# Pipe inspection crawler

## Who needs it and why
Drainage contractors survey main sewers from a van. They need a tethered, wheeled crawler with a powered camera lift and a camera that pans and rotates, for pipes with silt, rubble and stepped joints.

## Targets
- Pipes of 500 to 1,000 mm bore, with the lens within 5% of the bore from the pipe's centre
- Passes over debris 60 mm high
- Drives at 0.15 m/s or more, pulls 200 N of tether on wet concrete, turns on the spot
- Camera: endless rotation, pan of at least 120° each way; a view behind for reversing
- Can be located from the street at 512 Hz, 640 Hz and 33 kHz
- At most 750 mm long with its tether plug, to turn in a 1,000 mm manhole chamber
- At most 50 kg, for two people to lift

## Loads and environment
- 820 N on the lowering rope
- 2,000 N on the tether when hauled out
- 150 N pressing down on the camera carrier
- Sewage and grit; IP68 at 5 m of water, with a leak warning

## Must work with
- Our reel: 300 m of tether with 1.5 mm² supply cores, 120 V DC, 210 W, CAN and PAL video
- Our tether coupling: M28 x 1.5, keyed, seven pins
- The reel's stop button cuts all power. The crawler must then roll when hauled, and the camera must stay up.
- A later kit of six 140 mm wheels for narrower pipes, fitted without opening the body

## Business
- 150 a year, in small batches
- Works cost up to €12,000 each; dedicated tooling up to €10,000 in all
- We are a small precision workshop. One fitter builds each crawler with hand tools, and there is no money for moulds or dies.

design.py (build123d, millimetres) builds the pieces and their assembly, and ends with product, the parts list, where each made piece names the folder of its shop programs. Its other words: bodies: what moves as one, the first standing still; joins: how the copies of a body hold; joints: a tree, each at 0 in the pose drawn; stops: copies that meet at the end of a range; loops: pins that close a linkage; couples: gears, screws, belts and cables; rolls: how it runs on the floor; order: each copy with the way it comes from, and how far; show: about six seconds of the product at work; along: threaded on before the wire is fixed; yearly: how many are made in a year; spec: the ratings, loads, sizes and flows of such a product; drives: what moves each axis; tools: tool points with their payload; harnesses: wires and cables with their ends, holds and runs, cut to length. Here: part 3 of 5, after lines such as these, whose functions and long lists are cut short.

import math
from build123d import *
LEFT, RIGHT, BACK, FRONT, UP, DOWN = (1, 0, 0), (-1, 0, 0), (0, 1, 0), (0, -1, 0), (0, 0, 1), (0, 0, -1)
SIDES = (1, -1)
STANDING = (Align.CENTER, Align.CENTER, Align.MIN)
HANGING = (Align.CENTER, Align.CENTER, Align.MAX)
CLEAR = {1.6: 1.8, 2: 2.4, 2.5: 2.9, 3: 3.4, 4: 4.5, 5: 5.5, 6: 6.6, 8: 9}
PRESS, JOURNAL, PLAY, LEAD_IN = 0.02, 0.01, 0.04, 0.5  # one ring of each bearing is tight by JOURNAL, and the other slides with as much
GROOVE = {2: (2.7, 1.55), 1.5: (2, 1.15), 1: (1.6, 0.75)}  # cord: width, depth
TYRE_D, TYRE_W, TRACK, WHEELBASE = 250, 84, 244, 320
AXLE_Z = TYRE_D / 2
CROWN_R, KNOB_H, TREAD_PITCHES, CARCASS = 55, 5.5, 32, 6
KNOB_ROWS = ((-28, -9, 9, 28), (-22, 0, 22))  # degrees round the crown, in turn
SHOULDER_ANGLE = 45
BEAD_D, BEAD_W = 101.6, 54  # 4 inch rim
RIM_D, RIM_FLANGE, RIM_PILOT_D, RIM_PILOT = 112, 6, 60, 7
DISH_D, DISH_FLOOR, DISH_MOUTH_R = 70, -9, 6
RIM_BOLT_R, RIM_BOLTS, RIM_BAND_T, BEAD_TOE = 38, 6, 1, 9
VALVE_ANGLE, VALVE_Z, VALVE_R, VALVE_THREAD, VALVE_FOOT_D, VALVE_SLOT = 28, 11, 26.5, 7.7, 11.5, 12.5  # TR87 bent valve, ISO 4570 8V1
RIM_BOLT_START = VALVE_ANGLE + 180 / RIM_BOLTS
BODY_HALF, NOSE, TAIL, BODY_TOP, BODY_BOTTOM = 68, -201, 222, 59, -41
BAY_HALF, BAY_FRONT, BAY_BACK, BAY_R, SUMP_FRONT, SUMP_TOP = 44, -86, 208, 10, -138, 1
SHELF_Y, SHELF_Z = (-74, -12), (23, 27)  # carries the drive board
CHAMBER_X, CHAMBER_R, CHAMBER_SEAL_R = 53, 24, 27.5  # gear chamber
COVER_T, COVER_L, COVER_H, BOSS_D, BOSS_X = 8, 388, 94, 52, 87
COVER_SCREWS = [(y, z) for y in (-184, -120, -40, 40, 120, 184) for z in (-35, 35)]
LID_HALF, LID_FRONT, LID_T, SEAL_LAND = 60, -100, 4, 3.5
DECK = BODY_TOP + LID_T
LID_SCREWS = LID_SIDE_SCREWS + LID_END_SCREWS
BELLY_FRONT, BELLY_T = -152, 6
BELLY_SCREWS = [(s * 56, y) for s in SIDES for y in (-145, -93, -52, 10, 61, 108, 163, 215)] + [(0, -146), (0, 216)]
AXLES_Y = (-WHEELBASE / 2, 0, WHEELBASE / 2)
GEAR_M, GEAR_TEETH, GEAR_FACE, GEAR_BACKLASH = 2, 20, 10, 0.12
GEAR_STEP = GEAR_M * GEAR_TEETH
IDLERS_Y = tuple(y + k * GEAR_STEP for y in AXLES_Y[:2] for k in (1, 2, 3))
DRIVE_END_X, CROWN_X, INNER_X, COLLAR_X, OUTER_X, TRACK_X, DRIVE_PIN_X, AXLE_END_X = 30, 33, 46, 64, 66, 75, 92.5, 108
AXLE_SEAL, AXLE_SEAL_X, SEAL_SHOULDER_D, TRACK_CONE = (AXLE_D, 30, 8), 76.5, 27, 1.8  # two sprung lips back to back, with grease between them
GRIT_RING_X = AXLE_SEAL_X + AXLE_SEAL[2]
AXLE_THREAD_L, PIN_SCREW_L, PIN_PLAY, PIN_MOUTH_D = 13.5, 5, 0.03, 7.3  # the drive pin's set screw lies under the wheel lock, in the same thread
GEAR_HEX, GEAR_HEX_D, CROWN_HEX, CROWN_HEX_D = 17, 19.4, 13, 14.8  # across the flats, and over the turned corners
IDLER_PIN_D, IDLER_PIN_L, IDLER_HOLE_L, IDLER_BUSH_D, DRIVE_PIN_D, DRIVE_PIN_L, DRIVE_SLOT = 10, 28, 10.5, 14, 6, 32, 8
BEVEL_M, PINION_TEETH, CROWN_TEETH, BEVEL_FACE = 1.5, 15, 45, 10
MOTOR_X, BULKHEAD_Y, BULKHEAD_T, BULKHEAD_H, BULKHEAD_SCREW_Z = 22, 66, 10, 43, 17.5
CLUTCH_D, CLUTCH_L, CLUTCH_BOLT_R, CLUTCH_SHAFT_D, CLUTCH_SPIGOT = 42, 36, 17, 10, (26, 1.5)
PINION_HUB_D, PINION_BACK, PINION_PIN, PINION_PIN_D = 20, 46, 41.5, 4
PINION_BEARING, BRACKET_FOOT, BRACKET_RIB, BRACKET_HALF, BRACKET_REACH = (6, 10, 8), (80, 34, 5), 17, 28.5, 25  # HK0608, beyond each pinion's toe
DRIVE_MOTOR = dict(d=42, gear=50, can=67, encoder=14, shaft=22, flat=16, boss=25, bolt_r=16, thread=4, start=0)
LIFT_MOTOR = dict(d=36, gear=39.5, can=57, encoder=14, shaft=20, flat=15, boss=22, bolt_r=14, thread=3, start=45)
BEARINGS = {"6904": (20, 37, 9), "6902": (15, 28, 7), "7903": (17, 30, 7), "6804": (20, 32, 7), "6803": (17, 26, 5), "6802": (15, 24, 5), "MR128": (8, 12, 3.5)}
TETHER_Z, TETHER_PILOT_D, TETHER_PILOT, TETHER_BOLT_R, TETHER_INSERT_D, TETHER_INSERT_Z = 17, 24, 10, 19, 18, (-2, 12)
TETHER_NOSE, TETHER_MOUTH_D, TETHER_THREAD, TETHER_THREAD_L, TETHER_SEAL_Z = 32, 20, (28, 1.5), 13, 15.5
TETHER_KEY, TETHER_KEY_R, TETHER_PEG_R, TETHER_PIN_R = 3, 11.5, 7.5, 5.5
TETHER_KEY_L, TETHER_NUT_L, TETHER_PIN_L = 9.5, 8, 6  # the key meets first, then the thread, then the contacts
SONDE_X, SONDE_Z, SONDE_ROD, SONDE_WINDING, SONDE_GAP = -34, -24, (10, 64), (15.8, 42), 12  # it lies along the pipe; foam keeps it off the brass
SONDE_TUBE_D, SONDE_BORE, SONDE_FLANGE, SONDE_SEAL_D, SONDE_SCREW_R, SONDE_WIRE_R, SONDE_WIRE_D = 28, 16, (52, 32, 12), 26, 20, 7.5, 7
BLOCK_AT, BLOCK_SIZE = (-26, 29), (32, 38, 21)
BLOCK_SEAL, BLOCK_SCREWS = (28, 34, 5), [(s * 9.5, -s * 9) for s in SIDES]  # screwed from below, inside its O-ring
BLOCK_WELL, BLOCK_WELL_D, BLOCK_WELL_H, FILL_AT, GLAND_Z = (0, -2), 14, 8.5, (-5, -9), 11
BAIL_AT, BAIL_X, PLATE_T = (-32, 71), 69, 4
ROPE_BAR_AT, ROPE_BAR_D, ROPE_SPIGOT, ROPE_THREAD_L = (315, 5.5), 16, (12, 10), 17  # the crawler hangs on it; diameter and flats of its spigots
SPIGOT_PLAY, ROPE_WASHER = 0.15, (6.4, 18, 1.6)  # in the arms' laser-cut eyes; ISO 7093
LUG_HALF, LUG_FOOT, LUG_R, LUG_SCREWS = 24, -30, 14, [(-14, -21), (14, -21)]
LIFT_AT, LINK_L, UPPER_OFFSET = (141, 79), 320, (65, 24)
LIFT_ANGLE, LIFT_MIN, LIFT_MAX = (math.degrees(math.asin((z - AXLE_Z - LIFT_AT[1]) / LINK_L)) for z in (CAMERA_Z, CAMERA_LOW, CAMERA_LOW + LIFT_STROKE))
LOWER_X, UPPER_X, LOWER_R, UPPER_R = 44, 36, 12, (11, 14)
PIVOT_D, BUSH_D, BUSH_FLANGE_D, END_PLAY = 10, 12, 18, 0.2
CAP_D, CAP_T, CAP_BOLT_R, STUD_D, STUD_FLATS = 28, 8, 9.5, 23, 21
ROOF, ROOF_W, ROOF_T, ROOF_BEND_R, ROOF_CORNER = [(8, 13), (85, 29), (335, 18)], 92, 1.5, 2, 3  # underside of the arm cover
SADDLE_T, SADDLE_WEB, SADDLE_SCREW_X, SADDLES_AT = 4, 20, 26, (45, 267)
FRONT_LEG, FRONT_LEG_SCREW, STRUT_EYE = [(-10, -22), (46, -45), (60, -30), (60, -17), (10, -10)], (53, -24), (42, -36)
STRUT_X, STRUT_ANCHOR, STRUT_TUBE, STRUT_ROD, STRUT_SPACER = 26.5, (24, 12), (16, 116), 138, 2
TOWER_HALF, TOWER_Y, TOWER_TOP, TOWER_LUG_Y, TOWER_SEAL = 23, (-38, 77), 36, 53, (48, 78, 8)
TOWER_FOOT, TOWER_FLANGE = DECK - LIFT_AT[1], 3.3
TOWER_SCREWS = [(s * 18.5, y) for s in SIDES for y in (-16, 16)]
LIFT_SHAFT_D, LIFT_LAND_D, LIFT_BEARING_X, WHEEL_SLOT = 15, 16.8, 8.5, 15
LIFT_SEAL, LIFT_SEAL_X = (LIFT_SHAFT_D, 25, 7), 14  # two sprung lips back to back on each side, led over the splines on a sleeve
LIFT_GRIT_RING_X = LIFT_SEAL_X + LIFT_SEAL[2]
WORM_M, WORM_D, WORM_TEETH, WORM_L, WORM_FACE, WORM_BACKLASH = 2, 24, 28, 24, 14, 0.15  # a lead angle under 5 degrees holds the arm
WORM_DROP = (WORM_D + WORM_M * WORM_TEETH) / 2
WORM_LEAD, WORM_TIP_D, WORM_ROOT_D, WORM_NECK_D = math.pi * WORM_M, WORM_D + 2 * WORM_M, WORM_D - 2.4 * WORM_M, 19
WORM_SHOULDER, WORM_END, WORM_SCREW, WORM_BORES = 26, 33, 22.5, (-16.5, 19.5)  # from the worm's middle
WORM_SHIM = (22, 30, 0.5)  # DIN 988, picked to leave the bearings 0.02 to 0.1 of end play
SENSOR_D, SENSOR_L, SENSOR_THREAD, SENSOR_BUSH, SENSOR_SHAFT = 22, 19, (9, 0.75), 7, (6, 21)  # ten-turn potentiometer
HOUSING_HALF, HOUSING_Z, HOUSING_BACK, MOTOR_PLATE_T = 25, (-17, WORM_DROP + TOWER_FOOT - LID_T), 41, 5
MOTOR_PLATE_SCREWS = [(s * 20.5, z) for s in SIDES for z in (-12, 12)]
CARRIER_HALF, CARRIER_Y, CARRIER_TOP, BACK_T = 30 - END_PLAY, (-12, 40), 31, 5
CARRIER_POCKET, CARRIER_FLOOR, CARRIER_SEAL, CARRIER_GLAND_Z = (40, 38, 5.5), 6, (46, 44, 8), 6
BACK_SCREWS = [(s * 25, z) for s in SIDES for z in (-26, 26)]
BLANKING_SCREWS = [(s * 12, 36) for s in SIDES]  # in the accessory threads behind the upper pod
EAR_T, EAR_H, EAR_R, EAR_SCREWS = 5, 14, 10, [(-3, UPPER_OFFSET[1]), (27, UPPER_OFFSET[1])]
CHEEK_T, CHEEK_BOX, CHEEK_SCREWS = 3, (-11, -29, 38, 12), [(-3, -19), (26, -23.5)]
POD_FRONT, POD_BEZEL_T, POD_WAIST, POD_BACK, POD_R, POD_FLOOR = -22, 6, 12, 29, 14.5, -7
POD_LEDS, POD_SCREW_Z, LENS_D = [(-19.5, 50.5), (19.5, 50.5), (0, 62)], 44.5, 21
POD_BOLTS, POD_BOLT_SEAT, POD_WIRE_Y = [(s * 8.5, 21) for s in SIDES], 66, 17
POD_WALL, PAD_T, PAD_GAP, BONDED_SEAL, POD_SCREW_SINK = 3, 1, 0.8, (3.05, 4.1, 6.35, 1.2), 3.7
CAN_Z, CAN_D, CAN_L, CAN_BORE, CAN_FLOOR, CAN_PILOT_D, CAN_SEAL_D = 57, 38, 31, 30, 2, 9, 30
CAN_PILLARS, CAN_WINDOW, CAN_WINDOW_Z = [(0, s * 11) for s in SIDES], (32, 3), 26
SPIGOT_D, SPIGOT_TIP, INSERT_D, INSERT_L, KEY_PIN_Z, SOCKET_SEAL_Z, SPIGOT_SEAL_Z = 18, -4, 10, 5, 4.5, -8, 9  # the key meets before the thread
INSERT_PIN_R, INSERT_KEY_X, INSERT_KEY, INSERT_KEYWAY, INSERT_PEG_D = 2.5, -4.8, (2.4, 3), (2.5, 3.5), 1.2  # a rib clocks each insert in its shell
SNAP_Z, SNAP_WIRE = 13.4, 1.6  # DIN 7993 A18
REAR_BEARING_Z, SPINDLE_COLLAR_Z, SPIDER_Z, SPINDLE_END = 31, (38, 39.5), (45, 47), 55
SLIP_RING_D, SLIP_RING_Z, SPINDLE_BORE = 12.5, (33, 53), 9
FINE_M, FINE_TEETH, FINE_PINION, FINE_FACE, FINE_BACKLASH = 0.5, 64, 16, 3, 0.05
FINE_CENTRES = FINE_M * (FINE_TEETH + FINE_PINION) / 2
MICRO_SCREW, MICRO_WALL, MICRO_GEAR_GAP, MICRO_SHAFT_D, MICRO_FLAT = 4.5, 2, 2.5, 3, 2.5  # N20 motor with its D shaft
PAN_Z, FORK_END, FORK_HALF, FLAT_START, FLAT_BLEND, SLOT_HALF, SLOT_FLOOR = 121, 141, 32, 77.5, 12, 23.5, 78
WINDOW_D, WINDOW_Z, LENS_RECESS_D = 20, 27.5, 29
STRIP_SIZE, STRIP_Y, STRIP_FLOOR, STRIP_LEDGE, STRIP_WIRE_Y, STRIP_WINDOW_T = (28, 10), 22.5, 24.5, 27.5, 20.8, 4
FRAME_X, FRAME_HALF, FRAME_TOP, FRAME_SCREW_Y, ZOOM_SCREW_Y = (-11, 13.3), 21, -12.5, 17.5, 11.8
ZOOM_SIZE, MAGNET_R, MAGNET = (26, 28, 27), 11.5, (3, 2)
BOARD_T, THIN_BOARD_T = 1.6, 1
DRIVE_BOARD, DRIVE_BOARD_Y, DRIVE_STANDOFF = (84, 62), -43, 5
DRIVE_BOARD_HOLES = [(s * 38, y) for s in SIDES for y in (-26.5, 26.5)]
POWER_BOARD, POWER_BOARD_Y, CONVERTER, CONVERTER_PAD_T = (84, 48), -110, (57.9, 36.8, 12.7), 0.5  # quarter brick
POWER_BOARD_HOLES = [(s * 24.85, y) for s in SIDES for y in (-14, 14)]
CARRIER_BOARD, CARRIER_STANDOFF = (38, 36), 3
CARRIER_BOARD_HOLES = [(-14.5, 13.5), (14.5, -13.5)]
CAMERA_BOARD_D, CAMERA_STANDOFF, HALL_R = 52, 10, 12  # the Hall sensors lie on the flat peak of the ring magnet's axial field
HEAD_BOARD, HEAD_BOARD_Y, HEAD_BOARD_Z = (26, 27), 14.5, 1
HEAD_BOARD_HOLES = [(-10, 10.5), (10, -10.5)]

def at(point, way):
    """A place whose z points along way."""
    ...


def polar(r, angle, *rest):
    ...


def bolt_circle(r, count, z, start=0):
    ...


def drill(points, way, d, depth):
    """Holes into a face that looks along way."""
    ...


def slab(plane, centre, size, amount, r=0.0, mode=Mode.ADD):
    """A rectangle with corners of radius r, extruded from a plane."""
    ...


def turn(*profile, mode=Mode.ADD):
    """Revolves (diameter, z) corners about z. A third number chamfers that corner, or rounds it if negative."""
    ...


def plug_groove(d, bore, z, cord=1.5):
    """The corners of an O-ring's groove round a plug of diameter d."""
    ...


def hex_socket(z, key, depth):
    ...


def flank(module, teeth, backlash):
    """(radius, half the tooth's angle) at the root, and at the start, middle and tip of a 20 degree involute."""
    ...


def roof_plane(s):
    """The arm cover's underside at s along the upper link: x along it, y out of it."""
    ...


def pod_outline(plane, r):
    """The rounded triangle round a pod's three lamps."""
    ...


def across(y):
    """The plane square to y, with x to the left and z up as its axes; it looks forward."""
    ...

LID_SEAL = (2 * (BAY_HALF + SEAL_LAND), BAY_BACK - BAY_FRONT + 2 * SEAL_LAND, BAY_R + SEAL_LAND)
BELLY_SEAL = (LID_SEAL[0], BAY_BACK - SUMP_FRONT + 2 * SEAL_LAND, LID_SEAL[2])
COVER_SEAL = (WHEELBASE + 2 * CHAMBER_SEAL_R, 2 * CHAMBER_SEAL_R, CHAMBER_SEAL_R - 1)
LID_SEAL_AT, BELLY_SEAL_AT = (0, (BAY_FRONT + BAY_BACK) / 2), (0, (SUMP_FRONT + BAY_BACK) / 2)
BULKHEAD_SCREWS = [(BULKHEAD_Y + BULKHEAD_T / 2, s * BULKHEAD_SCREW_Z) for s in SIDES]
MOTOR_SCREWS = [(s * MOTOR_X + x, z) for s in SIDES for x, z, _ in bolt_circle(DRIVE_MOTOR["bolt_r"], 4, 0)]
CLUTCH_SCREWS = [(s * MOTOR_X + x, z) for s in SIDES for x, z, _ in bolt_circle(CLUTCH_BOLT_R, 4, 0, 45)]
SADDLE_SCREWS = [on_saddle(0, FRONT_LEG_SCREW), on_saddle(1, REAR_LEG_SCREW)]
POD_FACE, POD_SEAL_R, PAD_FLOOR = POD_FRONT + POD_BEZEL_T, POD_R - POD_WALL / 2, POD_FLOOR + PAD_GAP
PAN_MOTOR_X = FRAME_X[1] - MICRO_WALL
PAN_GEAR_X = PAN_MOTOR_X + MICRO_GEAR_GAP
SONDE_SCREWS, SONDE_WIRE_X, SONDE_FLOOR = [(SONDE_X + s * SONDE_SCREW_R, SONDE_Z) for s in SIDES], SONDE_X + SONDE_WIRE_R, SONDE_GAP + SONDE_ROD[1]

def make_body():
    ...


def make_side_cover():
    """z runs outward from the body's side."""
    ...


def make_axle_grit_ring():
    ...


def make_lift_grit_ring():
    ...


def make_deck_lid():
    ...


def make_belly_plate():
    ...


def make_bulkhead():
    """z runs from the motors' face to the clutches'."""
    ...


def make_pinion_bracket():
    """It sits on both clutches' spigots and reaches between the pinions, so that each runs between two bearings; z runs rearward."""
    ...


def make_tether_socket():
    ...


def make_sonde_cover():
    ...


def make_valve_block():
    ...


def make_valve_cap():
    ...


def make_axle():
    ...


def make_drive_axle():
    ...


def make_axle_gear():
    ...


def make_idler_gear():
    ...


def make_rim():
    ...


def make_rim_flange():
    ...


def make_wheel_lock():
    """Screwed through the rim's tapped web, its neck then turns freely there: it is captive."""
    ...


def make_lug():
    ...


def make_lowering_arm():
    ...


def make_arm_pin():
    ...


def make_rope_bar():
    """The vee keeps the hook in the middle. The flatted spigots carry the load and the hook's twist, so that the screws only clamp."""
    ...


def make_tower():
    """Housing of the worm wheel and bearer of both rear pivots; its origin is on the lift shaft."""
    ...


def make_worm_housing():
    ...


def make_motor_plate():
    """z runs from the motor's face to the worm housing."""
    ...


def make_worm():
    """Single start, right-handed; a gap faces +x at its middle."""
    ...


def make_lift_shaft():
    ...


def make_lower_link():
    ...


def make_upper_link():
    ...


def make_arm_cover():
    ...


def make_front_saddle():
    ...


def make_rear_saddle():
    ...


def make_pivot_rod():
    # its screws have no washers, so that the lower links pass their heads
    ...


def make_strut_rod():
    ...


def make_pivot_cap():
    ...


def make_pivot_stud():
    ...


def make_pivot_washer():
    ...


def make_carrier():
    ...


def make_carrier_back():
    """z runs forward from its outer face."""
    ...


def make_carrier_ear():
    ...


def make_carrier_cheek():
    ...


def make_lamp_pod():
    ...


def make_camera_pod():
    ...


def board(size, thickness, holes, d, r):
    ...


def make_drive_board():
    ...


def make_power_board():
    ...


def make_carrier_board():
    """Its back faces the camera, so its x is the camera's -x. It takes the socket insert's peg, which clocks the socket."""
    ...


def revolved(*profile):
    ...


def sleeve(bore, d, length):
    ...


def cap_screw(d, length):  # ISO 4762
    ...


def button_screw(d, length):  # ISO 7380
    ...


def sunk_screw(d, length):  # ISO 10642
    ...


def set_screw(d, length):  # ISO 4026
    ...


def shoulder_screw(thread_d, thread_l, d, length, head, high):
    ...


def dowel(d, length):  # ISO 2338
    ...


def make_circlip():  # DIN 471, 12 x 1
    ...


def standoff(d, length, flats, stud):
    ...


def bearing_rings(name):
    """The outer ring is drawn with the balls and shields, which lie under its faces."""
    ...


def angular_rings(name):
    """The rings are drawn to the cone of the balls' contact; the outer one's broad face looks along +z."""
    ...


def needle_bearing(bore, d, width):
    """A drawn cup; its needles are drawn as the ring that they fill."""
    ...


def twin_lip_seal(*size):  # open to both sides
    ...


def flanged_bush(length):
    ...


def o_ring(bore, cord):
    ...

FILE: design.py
def laid_o_ring(path, cord):
    """An O-ring as it lies in a groove along a rounded rectangle."""
    with BuildPart() as ring:
        with BuildSketch(mode=Mode.PRIVATE) as plan:
            RectangleRounded(*path)
        with BuildSketch(Plane.XZ):
            with Locations((path[0] / 2, 0)):
                Circle(cord / 2)
        sweep(path=plan.wire())
    return ring.part


def make_lamp_o_ring():
    path = pod_outline(Plane.XY, POD_SEAL_R).wire()
    with BuildPart() as ring:
        with BuildSketch(Plane.YZ):
            with Locations((POD_LEDS[0][1] - POD_SEAL_R, 0)):
                Circle(0.5)
        sweep(path=path)
    return ring.part


def make_bonded_seal_lip():
    bore, web, _, high = BONDED_SEAL
    crest = (bore + web) / 2
    return revolved((bore, 0.3), (crest, -0.15), (web, 0), (web, high), (crest, high + 0.15), (bore, high - 0.3))


def converter_slab(thickness):
    return board(CONVERTER[:2], thickness, POWER_BOARD_HOLES, 3.3, 2)


def tyre_section(inset, bead_half, bead=BEAD_D / 2):
    """The carcass's section, or what lies inset inside it."""
    centre = Vector(TYRE_D / 2 - CROWN_R, 0)
    crown = [centre + polar(CROWN_R - KNOB_H - inset, a) for a in (-50, 0, 50)]
    with BuildSketch(Plane.XZ) as section:
        with BuildLine():
            ThreePointArc(*crown)
            for s, shoulder in ((-1, crown[0]), (1, crown[2])):
                heel = (RIM_D / 2 + 0.5, s * bead_half)
                ThreePointArc(shoulder, (84, s * (TYRE_W / 2 - inset)), heel)
                Line(heel, (bead, s * bead_half))
            Line((bead, -bead_half), (bead, bead_half))
        make_face()
    return section.sketch


def tread_block(across_w, along, high, ribbed):
    """A block of the tread whose top lies at z = 0; x runs across the tyre."""
    with BuildPart() as block:
        with BuildSketch(Plane.XY.offset(-high - 2)):
            Rectangle(across_w + 2, along + 2)
        with BuildSketch():
            Rectangle(across_w, along)
        loft(ruled=True)
        if ribbed:
            with GridLocations(0, along / 4.5, 1, 4):
                Box(across_w - 3, 1.4, 1.6, mode=Mode.SUBTRACT)
        else:
            Box(across_w / 2, along / 2, 3, mode=Mode.SUBTRACT)
    return block.part


def make_tyre():
    step = 360 / TREAD_PITCHES
    knobs = (tread_block(13, 16, KNOB_H, False), tread_block(16, 16, KNOB_H, False))
    shoulder = tread_block(10, 17, KNOB_H, True)

    def on_crown(k, angle, r=CROWN_R):
        return Rot(0, 0, k * step) * Pos(TYRE_D / 2 - CROWN_R, 0, 0) * Rot(0, 90 - angle, 0) * Pos(0, 0, r)

    blocks = [on_crown(k, a) * knobs[(k + 1) % 2] for k in range(TREAD_PITCHES) for a in KNOB_ROWS[(k + 1) % 2]]
    blocks += [on_crown(k, s * SHOULDER_ANGLE) * shoulder for k in range(TREAD_PITCHES) for s in SIDES]
    with BuildPart() as tyre:
        revolve(tyre_section(0, BEAD_W / 2), Axis.Z)
        revolve(tyre_section(CARCASS, BEAD_W / 2 - BEAD_TOE), Axis.Z, mode=Mode.SUBTRACT)
        for s in SIDES:  # kerb ring
            turn((161, s * 40), (162, s * (TYRE_W / 2 + 0.7)), (165, s * (TYRE_W / 2 + 0.7)), (166, s * 40))
        with Locations(*[Rot(0, 0, (k + 0.5) * step / 2) * Pos(94.5, 0, s * 40) * Rot(0, s * 14, 0) for k in range(2 * TREAD_PITCHES) for s in SIDES]):
            ribs = Box(12, 3.5, 3.6, mode=Mode.PRIVATE)  # on the side walls
        add(blocks + ribs.solids(), clean=False)
    return tyre.part


def make_inner_tube():
    outside = tyre_section(CARCASS, BEAD_W / 2 - BEAD_TOE, BEAD_D / 2 + RIM_BAND_T)
    inside, foot = offset(outside, -1.5), BEAD_D / 2 + RIM_BAND_T + 1
    with BuildPart() as tube:
        revolve(outside, Axis.Z)
        with Locations(at(polar(foot, VALVE_ANGLE, VALVE_Z), polar(1, VALVE_ANGLE, 0))):
            Cylinder(VALVE_FOOT_D / 2, foot - DISH_D / 2, align=HANGING)  # the valve's rubber foot
        revolve(inside, Axis.Z, mode=Mode.SUBTRACT)
        drill([polar(DISH_D / 2, VALVE_ANGLE, VALVE_Z)], polar(-1, VALVE_ANGLE, 0), 6, 12)
    return tube.part


def make_rim_band():
    """Bridges the valve's slot under the tube."""
    half, outside = BEAD_W / 2 - BEAD_TOE, BEAD_D + 2 * RIM_BAND_T
    with BuildPart() as band:
        turn((BEAD_D, -half), (outside, -half), (outside, half), (BEAD_D, half))
        drill([polar(outside / 2, VALVE_ANGLE, VALVE_Z)], polar(1, VALVE_ANGLE, 0), VALVE_FOOT_D + 0.1, 5)
    return band.part


def make_valve_stem():
    root = DISH_D / 2 + 12
    with BuildPart() as stem:
        with BuildLine(Plane.XZ):
            FilletPolyline((root, VALVE_Z), (VALVE_R, VALVE_Z), (VALVE_R, VALVE_Z + 12), radius=5)
        with BuildSketch(Plane.YZ.offset(root)):
            with Locations((0, VALVE_Z)):
                Circle(3)
        sweep()
        with Locations((VALVE_R, 0, VALVE_Z + 11)):
            Cylinder(VALVE_THREAD / 2, 7, align=STANDING)
    return stem.part


def make_dust_cap():
    return revolved((VALVE_THREAD, 0), (9.5, 0), (9.5, 12, -2), (0, 12), (0, 7), (VALVE_THREAD, 7))


def make_snap_ring():  # DIN 7993 A
    with BuildPart() as ring:
        Torus(SPIGOT_D / 2, SNAP_WIRE / 2, major_angle=335, align=None)
    return ring.part


def gearmotor_case(d, gear, can, encoder, boss, bolt_r, thread, start, **_):
    end = -gear - can - encoder
    with BuildPart() as case:
        turn((8.1, -8), (8.1, 2.5), (boss, 2.5), (boss, 0), (d, 0, 0.4), (d, -gear), (d - 0.4, -gear), (d - 0.4, -gear - can, 1), (0.9 * d, -gear - can), (0.9 * d, end), (0, end), (0, -8))
        drill(bolt_circle(bolt_r, 4, 0, start), UP, thread, 8)
        slab(Plane.XY.offset(end), (0, 0), (17, 7), -4)  # six-way socket
    return case.part


def gearmotor_shaft(shaft, flat, **_):
    """An 8 mm shaft, 7 over its flat, which looks along +x."""
    with BuildPart() as output:
        turn((0, -8), (8, -8), (8, shaft, 0.4), (0, shaft))
        slab(Plane.XY.offset(shaft), (7, 0), (8, 8), -flat, mode=Mode.SUBTRACT)
    return output.part


def make_clutch_housing():
    bore, spigot, nose = CLUTCH_SHAFT_D + 0.1, CLUTCH_SPIGOT[0], CLUTCH_L + CLUTCH_SPIGOT[1]
    with BuildPart() as housing:
        turn((20, -2), (DRIVE_MOTOR["boss"], -2), (DRIVE_MOTOR["boss"], 0), (CLUTCH_D, 0, 0.4), (CLUTCH_D, CLUTCH_L, 0.4), (spigot, CLUTCH_L), (spigot, nose, 0.2),
             (bore, nose), (bore, CLUTCH_L - 6), (20, CLUTCH_L - 6))
        drill(bolt_circle(CLUTCH_BOLT_R, 4, CLUTCH_L, 45), UP, CLEAR[3], CLUTCH_L)
    return housing.part


def make_clutch_hub():
    pilot, step, end = PINION_BEARING[0] - JOURNAL, CLUTCH_L + BRACKET_REACH - 1, CLUTCH_L + BRACKET_REACH + PINION_BEARING[2]
    with BuildPart() as hub:
        Cylinder(9.95, CLUTCH_L - 6.1, align=STANDING)
        turn((0, 1), (CLUTCH_SHAFT_D, 1), (CLUTCH_SHAFT_D, step, 0.4), (pilot, step, -1), (pilot, end, LEAD_IN), (0, end))
        drill([(CLUTCH_SHAFT_D / 2, 0, AXLES_Y[2] - PINION_PIN - BULKHEAD_Y - BULKHEAD_T)], LEFT, PINION_PIN_D, CLUTCH_SHAFT_D)
        with BuildSketch():  # takes the gearmotor's shaft
            Circle(4.01)
            with Locations((7.01, 0)):
                Rectangle(8, 8, mode=Mode.SUBTRACT)
        extrude(amount=13, mode=Mode.SUBTRACT)
    return hub.part


def bevel_teeth(teeth, mate, *back):
    """A straight bevel gear whose pitch cone has its apex at the origin and opens along +z; back closes the blank from heel to toe."""
    cone, reach = math.atan2(teeth, mate), BEVEL_M * math.hypot(teeth, mate) / 2
    virtual, toe = teeth / math.cos(cone), 1 - BEVEL_FACE / reach
    (root, foot), *curve = flank(BEVEL_M, virtual, 0.15)

    def on_heel(r, half):
        rise, side = r * math.cos(math.radians(half)) - BEVEL_M * virtual / 2, r * math.sin(math.radians(half))
        return Vector(reach * math.sin(cone) + rise * math.cos(cone), side, reach * math.cos(cone) - rise * math.sin(cone))

    half = [(root - 0.6, foot), *curve]
    corners = [on_heel(r, -a) for r, a in half] + [on_heel(r, a) for r, a in reversed(half)]
    tooth = Solid.make_loft([Wire.make_polygon([p * f for p in corners]) for f in (0.998, toe + 0.002)], ruled=True)
    heel, under = on_heel(root, 0), on_heel(root - 1.5, 0)
    turn((2 * under.X * toe, under.Z * toe), (2 * heel.X * toe, heel.Z * toe), (2 * heel.X, heel.Z), (2 * under.X, under.Z), *back)
    add([Rot(0, 0, 360 * k / teeth) * tooth for k in range(teeth)])


def make_crown_wheel():
    with BuildPart() as gear:
        face, end = CROWN_X - MOTOR_X, INNER_X - MOTOR_X
        bevel_teeth(CROWN_TEETH, PINION_TEETH, (62, 17), (32, 17), (32, end - 3), (19, end - 3), (19, end), (0, end), (0, face), (42, face))
        hex_socket(end, CROWN_HEX, end - face)
    return gear.part

def make_bevel_pinion():
    with BuildPart() as gear:
        bore = CLUTCH_SHAFT_D + PRESS
        bevel_teeth(PINION_TEETH, CROWN_TEETH, (PINION_HUB_D, 36), (PINION_HUB_D, PINION_BACK), (bore, PINION_BACK), (bore, 25.1))
        drill([(PINION_HUB_D / 2, 0, PINION_PIN)], LEFT, PINION_PIN_D - PRESS, PINION_HUB_D)
    return gear.part


def worm_gap(z):
    """What the worm's thread sweeps out of its wheel, at z from their middle plane."""
    pitch_r, slope, radii = WORM_M * WORM_TEETH / 2, math.tan(math.radians(20)), [WORM_D / 2 + WORM_M * k / 20 for k in range(-24, 25)]
    rack = [(WORM_DROP - math.sqrt(r * r - z * z), WORM_LEAD * math.asin(z / r) / math.tau, WORM_LEAD / 4 + WORM_BACKLASH / 2 - (r - WORM_D / 2) * slope) for r in radii]

    def on_flank(r, s):
        angles = ((s * middle + half) / pitch_r + abs(math.acos(x / r) - math.sqrt(r * r - x * x) / pitch_r) for x, middle, half in rack if x < r)
        return polar(r, s * math.degrees(max(angles)), z)

    a, b = ([on_flank(rack[-1][0] + 0.01 + WORM_M * k, s) for k in (0, 0.25, 0.6, 1.2, 2, 2.8)] for s in SIDES)
    return Wire([Edge.make_spline(a), Edge.make_line(a[-1], b[-1]), Edge.make_spline(b[::-1]), Edge.make_line(b[0], a[0])])


def make_worm_wheel():
    """Throated: its teeth wrap round the worm, and touch it along a line."""
    hub, half, outside = WHEEL_SLOT / 2 - END_PLAY, WORM_FACE / 2, WORM_M * (WORM_TEETH + 3)
    gap = Solid.make_loft([worm_gap(k * (half + 0.2) / 2) for k in range(-2, 3)])
    with BuildPart() as wheel:
        turn((0, -hub), (28, -hub), (28, -half), (outside, -half), (outside, half), (28, half), (28, hub), (0, hub))
        Torus(WORM_DROP, WORM_D / 2 - WORM_M, mode=Mode.SUBTRACT)
        hex_socket(hub, GEAR_HEX, 2 * hub)
        add([Rot(0, 0, (k + 0.5) * 360 / WORM_TEETH) * gap for k in range(WORM_TEETH)], mode=Mode.SUBTRACT, clean=False)
    return wheel.part


def make_lift_sensor():
    bush, shaft = SENSOR_THREAD[0], SENSOR_SHAFT[0] + PLAY
    return revolved((0, -SENSOR_L), (SENSOR_D, -SENSOR_L, 1), (SENSOR_D, 0, 0.4), (bush, 0), (bush, SENSOR_BUSH, 0.4), (shaft, SENSOR_BUSH), (shaft, -6), (0, -6))


def make_lift_sensor_shaft():
    d, length = SENSOR_SHAFT
    return revolved((0, -6), (d, -6), (d, length, 0.3), (0, length))


def make_micro_motor():
    with BuildPart() as motor:
        Box(12, 10, 9, align=HANGING)
        with BuildSketch(Plane.XY.offset(-9)):
            Circle(6)
            Rectangle(13, 10, mode=Mode.INTERSECT)
        extrude(amount=-15)
        Cylinder(2, 0.8, align=STANDING)
        with Locations(*[(s * 4, 0, -24) for s in SIDES]):
            Box(0.4, 1.8, 2.5, align=HANGING)  # terminals
        drill([(0, 0, 0.8)], UP, MICRO_SHAFT_D + PLAY, 4.9)
        drill([(s * MICRO_SCREW, 0, 0) for s in SIDES], UP, 1.6, 2.5)
    return motor.part


def make_micro_shaft():
    d, tip = MICRO_SHAFT_D - PRESS, MICRO_GEAR_GAP + FINE_FACE
    with BuildPart() as shaft:
        turn((0, -4), (d, -4), (d, tip), (0, tip))
        slab(Plane.XY.offset(1), (0, MICRO_FLAT - PLAY), (d, d), tip, mode=Mode.SUBTRACT)
        chamfer(shaft.edges().group_by(Axis.Z)[-1], LEAD_IN)
    return shaft.part


def strut_eye():
    Cylinder(6, 6, rotation=(0, 90, 0))
    Cylinder(3.05, 6, rotation=(0, 90, 0), mode=Mode.SUBTRACT)


def make_gas_spring_tube():
    start, end = STRUT_TUBE
    with BuildPart() as tube:
        turn((0, 4), (5.5, 4), (5.5, start), (15, start, -2), (15, end - 8), (14, end - 7), (15, end - 6), (15, end, -1), (6.1, end), (6.1, start + 3), (0, start + 3))
        strut_eye()
    return tube.part


def make_gas_spring_rod():
    with BuildPart() as rod:
        turn((0, -4), (5.5, -4), (5.5, -8), (6, -8), (6, -STRUT_ROD), (0, -STRUT_ROD))
        strut_eye()
    return rod.part


def make_gland():  # M12 x 1.5, tightened on its cable
    with BuildPart() as gland:
        turn((8, -6), (12, -6, LEAD_IN), (12, 0), (11.6, 0), (11.6, 14), (13.6, 14), (13.6, 19, -3), (4.6, 19), (4.6, 12), (8, 12))
        for z, high in ((0, 4.6), (7, 8)):
            with BuildSketch(Plane.XY.offset(z)):
                RegularPolygon(7, 6, major_radius=False)
            extrude(amount=high)
        drill([(0, 0, 19)], UP, 4.6, 19)
        drill([(0, 0, 12)], UP, 8, 18)
    return gland.part


def make_fill_valve():
    with BuildPart() as valve:
        turn((1, -6), (5, -6, 0.4), (5, 0), (1, 0))
        hex_socket(0, 2.5, 2)
    return valve.part


def tether_pins(z):
    return [(0, 0, z), *bolt_circle(TETHER_PIN_R, 6, z, 30)]


def make_tether_insert():
    back, face = TETHER_INSERT_Z
    with BuildPart() as insert:
        turn((0, back), (TETHER_INSERT_D - PLAY, back), (TETHER_INSERT_D - PLAY, face), (0, face))
        with Locations(*tether_pins(face)):
            Cylinder(0.8, TETHER_PIN_L, align=STANDING)
        with Locations((TETHER_PEG_R - 0.2, 0, back)):
            Cylinder(TETHER_KEY / 2, 3, align=HANGING)
    return insert.part


def make_tether_plug():
    face, nose, neck, step = TETHER_INSERT_Z[1], TETHER_INSERT_D - 0.1, TETHER_MOUTH_D - 0.2, TETHER_NOSE - TETHER_KEY_L
    with BuildPart() as plug:
        turn((0, face), (nose, face, LEAD_IN), *plug_groove(nose, TETHER_INSERT_D, TETHER_SEAL_Z), (nose, step), (neck, step), (neck, TETHER_NOSE), (26, TETHER_NOSE),
             (26, TETHER_NOSE + 3), (22, TETHER_NOSE + 3), (22, 68), (13, 100), (0, 100))
        with Locations((TETHER_KEY_R - TETHER_KEY / 2, 0, step)):
            Cylinder(TETHER_KEY / 2, TETHER_KEY_L, align=STANDING)
        drill(tether_pins(face), DOWN, 1.6, TETHER_PIN_L + 1)
    return plug.part


def make_tether_nut():
    d, mouth, lip = TETHER_THREAD[0], TETHER_NOSE - TETHER_NUT_L, TETHER_NOSE + 3
    return revolved((d, mouth), (34, mouth, 1), (34, lip + 10, 1), (22.2, lip + 10), (22.2, lip), (d, lip))


def make_sonde_coil():
    (rod, rod_l), (d, length) = SONDE_ROD, SONDE_WINDING
    with BuildPart() as coil:
        Cylinder(rod / 2, rod_l)
        Cylinder(d / 2, length)
    return coil.part


def make_sonde_foam():
    """Drawn squeezed."""
    with BuildPart() as foam:
        Box(7, 12, SONDE_GAP + 0.3, align=STANDING)
    return foam.part


def camera_insert(ends, rib, peg=0.0):
    """Its contacts run straight through; it lies between two of the camera's z, and its rib runs from the first to a third."""
    with BuildPart() as insert:
        with Locations((0, 0, ends[0])):
            Cylinder((INSERT_D - PLAY) / 2, ends[1] - ends[0], align=STANDING)
        with Locations((INSERT_KEY_X, 0, ends[0])):
            Cylinder(INSERT_KEY[0] / 2, rib - ends[0], align=STANDING)
            if peg:
                Cylinder(INSERT_PEG_D / 2, peg, align=HANGING)
    return insert.part


def make_lamp_lens():
    """Collimator; it stands on the lamp board, over its LED."""
    high = POD_FLOOR - BOARD_T - POD_FRONT
    return revolved((6.5, 0), (9, 0), (LENS_D, high - 5), (LENS_D, high - 1), (LENS_D - 1.1, high - 1), (LENS_D - 1.1, high), (0, high), (0, 4), (6.5, 4))


def make_rear_camera():
    """Six LEDs stand round the lens, whose hood reaches the glass."""
    hood = CAN_WINDOW_Z - CAN_FLOOR - CAMERA_STANDOFF - 0.1
    with BuildPart() as module:
        turn((0, 0), (CAN_BORE - 1, 0), (CAN_BORE - 1, BOARD_T), (14, BOARD_T), (14, hood), (10, hood), (8, hood - 2), (0, hood - 2))
        with Locations(*[polar(s * 10.8, a, BOARD_T) for s in SIDES for a in (-40, 0, 40)]):
            Cylinder(2.5, 9, align=STANDING)
        drill([(x, y, 0) for x, y in CAN_PILLARS], DOWN, 2.7, BOARD_T)
    return module.part


def make_zoom_block():
    wide, high, long = ZOOM_SIZE
    with BuildPart() as zoom:
        slab(Plane.XY.offset(FRAME_TOP), (0, 0), (wide, high), long, 2)
        turn((0, 0), (22, 0), (22, 20), (17, 20), (17, WINDOW_Z - 0.5), (13, WINDOW_Z - 0.5), (12, WINDOW_Z - 1.5), (0, WINDOW_Z - 1))
        drill([(s * 7, s * ZOOM_SCREW_Y, FRAME_TOP) for s in SIDES], DOWN, 2, 5)
        posts = [(x, HEAD_BOARD_Y, HEAD_BOARD_Z - y) for x, y in HEAD_BOARD_HOLES]
        with Locations(*[at(p, BACK) for p in posts]):
            Cylinder(2, 2, align=HANGING)
        drill(posts, BACK, 2, 5)
    return zoom.part


def make_slip_ring_stator():
    return revolved((0, SLIP_RING_Z[0]), (SLIP_RING_D, SLIP_RING_Z[0]), (SLIP_RING_D, SLIP_RING_Z[1]), (6, SLIP_RING_Z[1]), (6, SLIP_RING_Z[0] + 2), (0, SLIP_RING_Z[0] + 2))


def make_slip_ring_rotor():
    top = SPIDER_Z[1] + CAMERA_STANDOFF + THIN_BOARD_T
    return revolved((0, SLIP_RING_Z[0] + 2.1), (5.9, SLIP_RING_Z[0] + 2.1), (5.9, SLIP_RING_Z[1] + 0.1), (7.9, SLIP_RING_Z[1] + 0.1), (7.9, top), (0, top))


# ---------------------------------------------------------------- where things stand


def frame(origin, x_dir, z_dir):
    return Location(Plane(origin, x_dir=x_dir, z_dir=z_dir))


def outward(s, x=0.0, y=0.0, z=0.0):
    """On side s, with z pointing away from the middle and y up."""
    return frame((s * x, y, z), (0, s, 0), (s, 0, 0))


def upright(s, x, thickness):
    """A plate on side s whose inner face lies at x; its own x runs rearward on both sides."""
    return frame((x if s > 0 else -x - thickness, 0, 0), BACK, LEFT)


def rearward(x, y, z):
    return frame((x, y, z), LEFT, BACK)


def spot(place, point=(0, 0, 0)):
    return [round(v, 3) for v in (place * Pos(*point)).position]


def way_of(place, way):
    return [round(b - a, 4) for a, b in zip(place.position, (place * Pos(*way)).position)]


FLIP = Rot(180, 0, 0)
CHASSIS = Pos(0, 0, AXLE_Z)
AXLE_TURNS = {(1, AXLES_Y[0]): 180, (-1, AXLES_Y[0]): 144}  # whole teeth
AXLES = [CHASSIS * outward(s, 0, y) * Rot(0, 0, AXLE_TURNS.get((s, y), 0)) for s in SIDES for y in AXLES_Y]
PLAIN_AXLES, DRIVE_AXLES = AXLES[:2] + AXLES[3:5], AXLES[2::3]
WHEELS = [AXLES[k] * Pos(0, 0, TRACK / 2) for k in (0, 2, 3, 5)]
IDLERS = [CHASSIS * outward(s, CHAMBER_X, y) * Rot(0, 0, y / GEAR_STEP % 2 * 180 / GEAR_TEETH) for s in SIDES for y in IDLERS_Y]
COVERS = [CHASSIS * outward(s, BODY_HALF) for s in SIDES]
MOTORS = [CHASSIS * rearward(s * MOTOR_X, BULKHEAD_Y, 0) for s in SIDES]
CLUTCHES = [place * Pos(0, 0, BULKHEAD_T) for place in MOTORS]
PINIONS = [CHASSIS * frame((s * MOTOR_X, AXLES_Y[2], 0), LEFT, FRONT) for s in SIDES]
BULKHEAD = CHASSIS * rearward(0, BULKHEAD_Y, 0)
BRACKET = BULKHEAD * Pos(0, 0, BULKHEAD_T + CLUTCH_L)
TETHER, SONDE = CHASSIS * rearward(0, TAIL, TETHER_Z), CHASSIS * rearward(SONDE_X, TAIL, SONDE_Z)
BLOCK = CHASSIS * Pos(*BLOCK_AT, DECK)
BAIL = CHASSIS * Pos(0, *BAIL_AT)
LIFT = CHASSIS * Pos(0, *LIFT_AT)
LIFT_SHAFT = LIFT * frame((0, 0, 0), UP, LEFT)
WORM = LIFT * frame((0, 0, -WORM_DROP), UP, BACK)
MOTOR_PLATE = LIFT * rearward(0, -WORM_END - MOTOR_PLATE_T, -WORM_DROP)
LIFT_SENSOR = WORM * Pos(0, 0, HOUSING_BACK) * FLIP
UPPER_PIVOT = LIFT * Pos(0, *UPPER_OFFSET)
LOWER_ARM, UPPER_ARM = (pivot * Rot(-LIFT_ANGLE, 0, 0) * Pos(0, -LINK_L, 0) for pivot in (LIFT, UPPER_PIVOT))
ARM_MIDDLE = UPPER_ARM * upright(1, 0, 0)
SADDLES = [ARM_MIDDLE * Location(roof_plane(s)) for s in SADDLES_AT]
PIVOT_CAPS = [UPPER_ARM * frame((s * (UPPER_X + PLATE_T), LINK_L, 0), BACK, (s, 0, 0)) for s in SIDES]
STRUT_ENDS = Vector(spot(SADDLES[0], (*STRUT_EYE, STRUT_X))), Vector(spot(LIFT, (STRUT_X, *STRUT_ANCHOR)))
STRUT_WAY = (STRUT_ENDS[1] - STRUT_ENDS[0]).normalized()
CARRIER = Pos(LOWER_ARM.position)
WASHERS = [(LIFT, LOWER_X + PLATE_T), (CARRIER, LOWER_X + PLATE_T + 2 * END_PLAY), (BAIL, BAIL_X + PLATE_T + 2 * END_PLAY)]
GLANDS = [BLOCK * rearward(0, BLOCK_SIZE[1] / 2, GLAND_Z), CARRIER * rearward(0, CARRIER_Y[1] + BACK_T, CARRIER_GLAND_Z)]
PODS = [CARRIER, CARRIER * Rot(0, 180, 0)]
POD_BEZELS, LAMP_BOARDS = ([pod * Location(across(y)) for pod in PODS] for y in (POD_FACE, POD_FLOOR))
BONDED_SEALS = [bezel * Pos(0, POD_SCREW_Z, POD_BEZEL_T - POD_SCREW_SINK) for bezel in POD_BEZELS]
CAN = CARRIER * rearward(0, POD_BACK, CAN_Z)
REAR_CAMERA = CAN * Pos(0, 0, CAN_FLOOR + CAMERA_STANDOFF)
CAMERA = CARRIER * Location(across(CARRIER_Y[0]))
ROTATE_MOTOR = CAMERA * Pos(0, FINE_CENTRES, SPIDER_Z[1]) * FLIP
HEAD = CAMERA * Pos(0, 0, PAN_Z)
PAN_MOTOR = HEAD * outward(1, PAN_MOTOR_X, 0, -FINE_CENTRES)
PAN_GEAR = HEAD * outward(1, PAN_GEAR_X)
MICRO_MOTORS = [ROTATE_MOTOR, PAN_MOTOR]
MICRO_SHAFTS = [p * Rot(0, 0, 180 / FINE_PINION) for p in MICRO_MOTORS]
STRIPS = [HEAD * Rot(0, 0, a) * Pos(0, STRIP_Y, STRIP_FLOOR) for a in (0, 180)]
DRIVE_PCB = CHASSIS * Pos(0, DRIVE_BOARD_Y, SHELF_Z[1] + DRIVE_STANDOFF)
POWER_PCB = CHASSIS * Pos(0, POWER_BOARD_Y, SUMP_TOP - CONVERTER_PAD_T - CONVERTER[2]) * FLIP  # it hangs in the nose, clear of the floor and the gears
CARRIER_PCB = CARRIER * frame((0, CARRIER_FLOOR + CARRIER_STANDOFF, 0), RIGHT, BACK)
CAMERA_PCB = CAMERA * Pos(0, 0, SPIDER_Z[1] + CAMERA_STANDOFF)
HEAD_PCB = HEAD * rearward(0, HEAD_BOARD_Y, HEAD_BOARD_Z)

if __name__ == "__main__":
    rings = {name: angular_rings(name) if name.startswith("7") else bearing_rings(name) for name in BEARINGS}
    side_cover, plain_axle, drive_axle, axle_gear, idler_gear = make_side_cover(), make_axle(), make_drive_axle(), make_axle_gear(), make_idler_gear()
    rim, rim_flange, wheel_lock, tyre, inner_tube = make_rim(), make_rim_flange(), make_wheel_lock(), make_tyre(), make_inner_tube()
    crown_wheel, bevel_pinion = make_crown_wheel(), make_bevel_pinion()
    sunk_m4, sunk_m5, button_m4, button_m5 = sunk_screw(4, 12), sunk_screw(5, 16), button_screw(4, 10), button_screw(5, 10)
    pan_bore = BEARINGS["MR128"][1]
    sag = {cord: deep / 2 for cord, (_, deep) in GROOVE.items()}  # an O-ring's middle below the face

    assembly = Compound(children=[
        CHASSIS * make_body(),  # Body-1
        *[p * side_cover for p in COVERS],  # Side cover
        *[p * Pos(0, 0, sag[2]) * laid_o_ring(COVER_SEAL, 2) for p in COVERS],  # Side cover O-ring
        *[p * Pos(y, z, COVER_T) * sunk_m5 for p in COVERS for y, z in COVER_SCREWS],  # Side cover screw
        CHASSIS * Pos(0, 0, BODY_TOP) * make_deck_lid(),  # Deck lid-1
        CHASSIS * Pos(*LID_SEAL_AT, BODY_TOP - sag[2]) * laid_o_ring(LID_SEAL, 2),  # Deck O-ring-1
        *[CHASSIS * Pos(x, y, DECK) * sunk_m4 for x, y in LID_SCREWS],  # Deck screw
        CHASSIS * Pos(0, 0, BODY_BOTTOM) * make_belly_plate(),  # Belly plate-1
        CHASSIS * Pos(*BELLY_SEAL_AT, BODY_BOTTOM - sag[2]) * laid_o_ring(BELLY_SEAL, 2),  # Belly O-ring-1
        *[CHASSIS * Pos(x, y, BODY_BOTTOM - BELLY_T) * FLIP * sunk_m4 for x, y in BELLY_SCREWS],  # Belly screw
        *[p * plain_axle for p in PLAIN_AXLES],  # Axle
        *[p * drive_axle for p in DRIVE_AXLES],  # Drive axle
        *[p * Pos(0, 0, CHAMBER_X) * axle_gear for p in AXLES],  # Axle gear
        *[p * Pos(0, 0, INNER_X) * rings["6902"][0] for p in AXLES],  # Body bearing inner ring
        *[p * Pos(0, 0, INNER_X) * rings["6902"][1] for p in AXLES],  # Body bearing outer ring
        *[p * Pos(0, 0, OUTER_X) * rings["6904"][0] for p in AXLES],  # Cover bearing inner ring
        *[p * Pos(0, 0, OUTER_X) * rings["6904"][1] for p in AXLES],  # Cover bearing outer ring
        *[p * Pos(0, 0, AXLE_SEAL_X) * twin_lip_seal(*AXLE_SEAL) for p in AXLES],  # Axle seal
        *[p * Pos(0, 0, GRIT_RING_X) * make_axle_grit_ring() for p in AXLES],  # Axle grit ring
        *[p * at((-DRIVE_PIN_L / 2, 0, DRIVE_PIN_X), LEFT) * dowel(DRIVE_PIN_D, DRIVE_PIN_L) for p in AXLES],  # Drive pin
        *[p * Pos(0, 0, DRIVE_PIN_X + DRIVE_PIN_D / 2 + PIN_SCREW_L) * set_screw(6, PIN_SCREW_L) for p in AXLES],  # Drive pin screw
        *[p * idler_gear for p in IDLERS],  # Idler gear
        *[p * Pos(0, 0, LEAD_IN) * sleeve(IDLER_PIN_D + PLAY, IDLER_BUSH_D, 14) for p in IDLERS],  # Idler bush
        *[p * Pos(0, 0, BAY_HALF - CHAMBER_X) * dowel(IDLER_PIN_D, IDLER_PIN_L) for p in IDLERS],  # Idler pin
        *[p * Pos(0, 0, MOTOR_X) * crown_wheel for p in DRIVE_AXLES],  # Crown wheel
        *[p * Pos(0, 0, CROWN_X - 1) * make_circlip() for p in DRIVE_AXLES],  # Circlip
        BULKHEAD * make_bulkhead(),  # Bulkhead-1
        *[CHASSIS * outward(s, CHAMBER_X, y, z) * sunk_screw(4, 16) for s in SIDES for y, z in BULKHEAD_SCREWS],  # Bulkhead screw
        *[p * gearmotor_case(**DRIVE_MOTOR) for p in MOTORS],  # Drive motor
        *[p * gearmotor_shaft(**DRIVE_MOTOR) for p in MOTORS],  # Drive motor shaft
        *[BULKHEAD * Pos(x, y, BULKHEAD_T - 4.5) * cap_screw(4, 12) for x, y in MOTOR_SCREWS],  # Drive motor screw
        *[p * make_clutch_housing() for p in CLUTCHES],  # Clutch
        *[p * make_clutch_hub() for p in CLUTCHES],  # Clutch hub
        BRACKET * make_pinion_bracket(),  # Pinion bracket-1
        *[BRACKET * Pos(s * MOTOR_X, 0, BRACKET_REACH) * needle_bearing(*PINION_BEARING) for s in SIDES],  # Pinion bearing
        *[BRACKET * Pos(x, y, BRACKET_FOOT[2]) * cap_screw(3, 50) for x, y in CLUTCH_SCREWS],  # Clutch screw
        *[p * bevel_pinion for p in PINIONS],  # Bevel pinion
        *[p * at((-PINION_HUB_D / 2, 0, PINION_PIN), LEFT) * dowel(PINION_PIN_D, PINION_HUB_D) for p in PINIONS],  # Pinion pin
        *[p * rim for p in WHEELS],  # Rim
        *[p * Pos(0, 0, -BEAD_W / 2 - RIM_FLANGE) * rim_flange for p in WHEELS],  # Rim flange
        *[p * at(q, DOWN) * sunk_m5 for p in WHEELS for q in bolt_circle(RIM_BOLT_R, RIM_BOLTS, -BEAD_W / 2 - RIM_FLANGE, RIM_BOLT_START)],  # Rim screw
        *[p * Pos(0, 0, DISH_FLOOR) * wheel_lock for p in WHEELS],  # Wheel lock
        *[CHASSIS * outward(s, TRACK / 2, y) * tyre for s in SIDES for y in AXLES_Y[::2]],  # Tyre
        *[p * inner_tube for p in WHEELS],  # Inner tube
        *[p * Rot(0, 0, VALVE_ANGLE) * make_valve_stem() for p in WHEELS],  # Valve stem
        *[p * make_rim_band() for p in WHEELS],  # Rim band
        *[p * Pos(polar(VALVE_R, VALVE_ANGLE, VALVE_Z + 11)) * make_dust_cap() for p in WHEELS],  # Dust cap
        TETHER * make_tether_socket(),  # Tether socket-1
        TETHER * Pos(0, 0, -4) * o_ring(20.5, 2),  # Tether O-ring-1
        *[TETHER * Pos(p) * cap_screw(4, 10) for p in bolt_circle(TETHER_BOLT_R, 4, 4, 45)],  # Tether socket screw
        TETHER * make_tether_insert(),  # Tether insert-1
        TETHER * make_tether_plug(),  # Tether plug-1
        TETHER * make_tether_nut(),  # Tether nut-1
        TETHER * Pos(0, 0, TETHER_SEAL_Z) * o_ring(15.5, 1.5),  # Plug O-ring-1
        SONDE * make_sonde_cover(),  # Sonde cover-1
        SONDE * Pos(0, 0, sag[1.5]) * o_ring(SONDE_SEAL_D - 1.5, 1.5),  # Sonde O-ring-1
        SONDE * Pos(0, 0, SONDE_FLOOR - SONDE_ROD[1] / 2) * make_sonde_coil(),  # Sonde coil-1
        SONDE * make_sonde_foam(),  # Sonde foam-1
        *[SONDE * Pos(p) * cap_screw(4, 20) for p in bolt_circle(SONDE_SCREW_R, 2, SONDE_FLANGE[2])],  # Sonde screw
        POWER_PCB * make_power_board(),  # Power board-1
        POWER_PCB * Pos(0, 0, -CONVERTER[2]) * converter_slab(CONVERTER[2]),  # Converter-1
        POWER_PCB * Pos(0, 0, -CONVERTER[2] - CONVERTER_PAD_T) * converter_slab(CONVERTER_PAD_T),  # Converter pad-1
        DRIVE_PCB * make_drive_board(),  # Drive board-1
        *[DRIVE_PCB * Pos(x, y, -DRIVE_STANDOFF) * standoff(3, DRIVE_STANDOFF, 5.5, 4) for x, y in DRIVE_BOARD_HOLES],  # Board standoff
        *[DRIVE_PCB * Pos(x, y, BOARD_T) * cap_screw(3, 5) for x, y in DRIVE_BOARD_HOLES],  # Board screw
        *[POWER_PCB * Pos(x, y, BOARD_T) * cap_screw(3, 20) for x, y in POWER_BOARD_HOLES],  # Power board screw
        BLOCK * make_valve_block(),  # Valve block-1
        BLOCK * Pos(0, 0, sag[1.5]) * laid_o_ring(BLOCK_SEAL, 1.5),  # Valve block O-ring-1
        *[BLOCK * Pos(x, y, -LID_T) * FLIP * cap_screw(3, 10) for x, y in BLOCK_SCREWS],  # Valve block screw
        BLOCK * Pos(*FILL_AT, BLOCK_SIZE[2] - 5.5) * make_fill_valve(),  # Fill valve-1
        BLOCK * Pos(*FILL_AT, BLOCK_SIZE[2]) * make_valve_cap(),  # Valve cap-1
        *[p * make_gland() for p in GLANDS],  # Cable gland
        *[BAIL * outward(s, BODY_HALF - PLATE_T) * make_lug() for s in SIDES],  # Lug
        *[BAIL * outward(s, BODY_HALF, y, z) * sunk_screw(5, 12) for s in SIDES for y, z in LUG_SCREWS],  # Lug screw
        *[BAIL * outward(s, BODY_HALF - PLATE_T) * make_arm_pin() for s in SIDES],  # Arm pin
        *[BAIL * upright(s, BAIL_X, PLATE_T) * make_lowering_arm() for s in SIDES],  # Lowering arm
        BAIL * outward(1, 0, *ROPE_BAR_AT) * make_rope_bar(),  # Rope bar-1
        *[BAIL * outward(s, BAIL_X + PLATE_T, *ROPE_BAR_AT) * sleeve(*ROPE_WASHER) for s in SIDES],  # Rope bar washer
        *[BAIL * outward(s, BAIL_X + PLATE_T + ROPE_WASHER[2], *ROPE_BAR_AT) * button_screw(6, 16) for s in SIDES],  # Rope bar screw
        LIFT * make_tower(),  # Tower-1
        LIFT * Pos(0, 0, TOWER_FOOT + sag[2]) * laid_o_ring(TOWER_SEAL, 2),  # Tower O-ring-1
        *[LIFT * Pos(x, y, HOUSING_Z[0] - WORM_DROP) * FLIP * cap_screw(4, 50) for x, y in TOWER_SCREWS],  # Tower screw
        LIFT * Pos(0, 0, -WORM_DROP) * make_worm_housing(),  # Worm housing-1
        WORM * make_worm(),  # Worm-1
        *[WORM * at((9, 0, -s * WORM_SCREW), LEFT) * set_screw(4, 6) for s in SIDES],  # Set screw
        *[p * Pos(0, 0, WORM_SHOULDER) * rings["7903"][0] for p in (WORM * FLIP, WORM)],  # Worm bearing inner ring
        *[p * Pos(0, 0, WORM_SHOULDER) * rings["7903"][1] for p in (WORM * FLIP, WORM)],  # Worm bearing outer ring
        WORM * Pos(0, 0, WORM_END) * sleeve(*WORM_SHIM),  # Worm shim-1
        LIFT_SENSOR * make_lift_sensor(),  # Lift sensor-1
        LIFT_SENSOR * make_lift_sensor_shaft(),  # Lift sensor shaft-1
        MOTOR_PLATE * make_motor_plate(),  # Motor plate-1

        *[MOTOR_PLATE * Pos(x, y) * FLIP * cap_screw(4, 12) for x, y in MOTOR_PLATE_SCREWS],  # Motor plate screw
        MOTOR_PLATE * gearmotor_case(**LIFT_MOTOR),  # Lift motor-1
        MOTOR_PLATE * Rot(0, 0, -90) * gearmotor_shaft(**LIFT_MOTOR),  # Lift motor shaft-1
        *[MOTOR_PLATE * Pos(p) * sunk_screw(3, 10) for p in bolt_circle(LIFT_MOTOR["bolt_r"], 4, MOTOR_PLATE_T, 45)],  # Lift motor screw
        LIFT_SHAFT * make_lift_shaft(),  # Lift shaft-1
        LIFT_SHAFT * make_worm_wheel(),  # Worm wheel-1
        *[LIFT * outward(s, LIFT_BEARING_X) * rings["6802"][0] for s in SIDES],  # Lift bearing inner ring
        *[LIFT * outward(s, LIFT_BEARING_X) * rings["6802"][1] for s in SIDES],  # Lift bearing outer ring
        *[LIFT * outward(s, LIFT_SEAL_X) * twin_lip_seal(*LIFT_SEAL) for s in SIDES],  # Lift seal
        *[LIFT * outward(s, LIFT_GRIT_RING_X) * make_lift_grit_ring() for s in SIDES],  # Lift grit ring
        *[LOWER_ARM * upright(s, LOWER_X, PLATE_T) * make_lower_link() for s in SIDES],  # Lower link
        *[UPPER_ARM * upright(s, UPPER_X, PLATE_T) * make_upper_link() for s in SIDES],  # Upper link
        ARM_MIDDLE * make_arm_cover(),  # Arm cover-1
        SADDLES[0] * make_front_saddle(),  # Front saddle-1
        SADDLES[1] * make_rear_saddle(),  # Rear saddle-1
        *[p * at((0, ROOF_T, s * SADDLE_SCREW_X), BACK) * button_screw(4, 6) for p in SADDLES for s in SIDES],  # Arm cover screw
        *[UPPER_ARM * outward(s, UPPER_X + PLATE_T, y, z) * button_screw(4, 8) for s in SIDES for y, z in SADDLE_SCREWS],  # Saddle screw
        UPPER_ARM * outward(1) * make_pivot_rod(),  # Pivot rod-1
        *[UPPER_ARM * outward(s, UPPER_X + PLATE_T) * button_m5 for s in SIDES],  # Rod screw
        *[p * make_pivot_cap() for p in PIVOT_CAPS],  # Pivot cap
        *[p * Pos(q) * button_screw(3, 10) for p in PIVOT_CAPS for q in bolt_circle(CAP_BOLT_R, 3, CAP_T - 1.7)],  # Pivot cap screw
        *[UPPER_PIVOT * outward(s, UPPER_X - 1 - END_PLAY) * flanged_bush(10) for s in SIDES],  # Tower bush
        *[UPPER_ARM * outward(s, CARRIER_HALF + EAR_T) * flanged_bush(5) for s in SIDES],  # Pivot bush
        *[LOWER_ARM * outward(s, LOWER_X) * FLIP * flanged_bush(5) for s in SIDES],  # Pivot bush
        *[p * outward(s, x) * make_pivot_washer() for p, x in WASHERS for s in SIDES],  # Pivot washer
        *[p * outward(s, x + 3) * button_m5 for p, x in WASHERS for s in SIDES],  # Pivot screw
        frame(STRUT_ENDS[0], LEFT, STRUT_WAY) * make_gas_spring_tube(),  # Gas spring tube-1
        frame(STRUT_ENDS[1], LEFT, STRUT_WAY) * make_gas_spring_rod(),  # Gas spring rod-1
        LIFT * outward(1, TOWER_HALF, *STRUT_ANCHOR) * shoulder_screw(5, 8, 6, 7, 10, 3.5),  # Shoulder screw-1
        SADDLES[0] * Pos(*STRUT_EYE) * make_strut_rod(),  # Strut rod-1
        SADDLES[0] * Pos(*STRUT_EYE, UPPER_X - SADDLE_T - STRUT_SPACER) * sleeve(6.2, 10, STRUT_SPACER),  # Strut spacer-1
        *[SADDLES[0] * at((*STRUT_EYE, s * UPPER_X), (0, 0, s)) * button_m4 for s in SIDES],  # Strut rod screw
        CARRIER * make_carrier(),  # Carrier-1
        *[CARRIER * Pos(x, y, CARRIER_TOP) * button_screw(3, 5) for x, y in BLANKING_SCREWS],  # Blanking screw
        CARRIER * Location(across(CARRIER_Y[1] + BACK_T)) * make_carrier_back(),  # Carrier back-1
        CARRIER * Location(across(CARRIER_Y[1] - sag[1.5])) * laid_o_ring(CARRIER_SEAL, 1.5),  # Carrier O-ring-1
        *[CARRIER * rearward(x, CARRIER_Y[1] + BACK_T, z) * sunk_screw(3, 10) for x, z in BACK_SCREWS],  # Carrier back screw
        *[CARRIER * upright(s, CARRIER_HALF, EAR_T) * make_carrier_ear() for s in SIDES],  # Carrier ear
        *[CARRIER * outward(s, CARRIER_HALF + EAR_T, y, z) * button_screw(4, 12) for s in SIDES for y, z in EAR_SCREWS],  # Ear screw
        *[CARRIER * upright(s, CARRIER_HALF, CHEEK_T) * make_carrier_cheek() for s in SIDES],  # Carrier cheek
        *[CARRIER * outward(s, CARRIER_HALF + CHEEK_T, y, z) * button_m4 for s in SIDES for y, z in CHEEK_SCREWS],  # Cheek screw
        *[CARRIER * outward(s, CARRIER_HALF + CHEEK_T) * make_pivot_stud() for s in SIDES],  # Pivot stud
        CARRIER_PCB * make_carrier_board(),  # Carrier board-1
        *[CARRIER_PCB * Pos(x, y, -CARRIER_STANDOFF) * sleeve(2.7, 5, CARRIER_STANDOFF) for x, y in CARRIER_BOARD_HOLES],  # Board spacer
        *[CARRIER_PCB * Pos(x, y, BOARD_T) * cap_screw(2.5, 10) for x, y in CARRIER_BOARD_HOLES],  # Carrier board screw
        PODS[0] * make_camera_pod(),  # Camera pod-1
        PODS[1] * make_lamp_pod(),  # Lamp pod-1
        *[p * Pos(0, POD_WIRE_Y, CARRIER_TOP - sag[1.5]) * o_ring(8, 1.5) for p in PODS],  # Pod O-ring
        *[p * Pos(x, y, POD_BOLT_SEAT) * cap_screw(3, 40) for p in PODS for x, y in POD_BOLTS],  # Pod screw
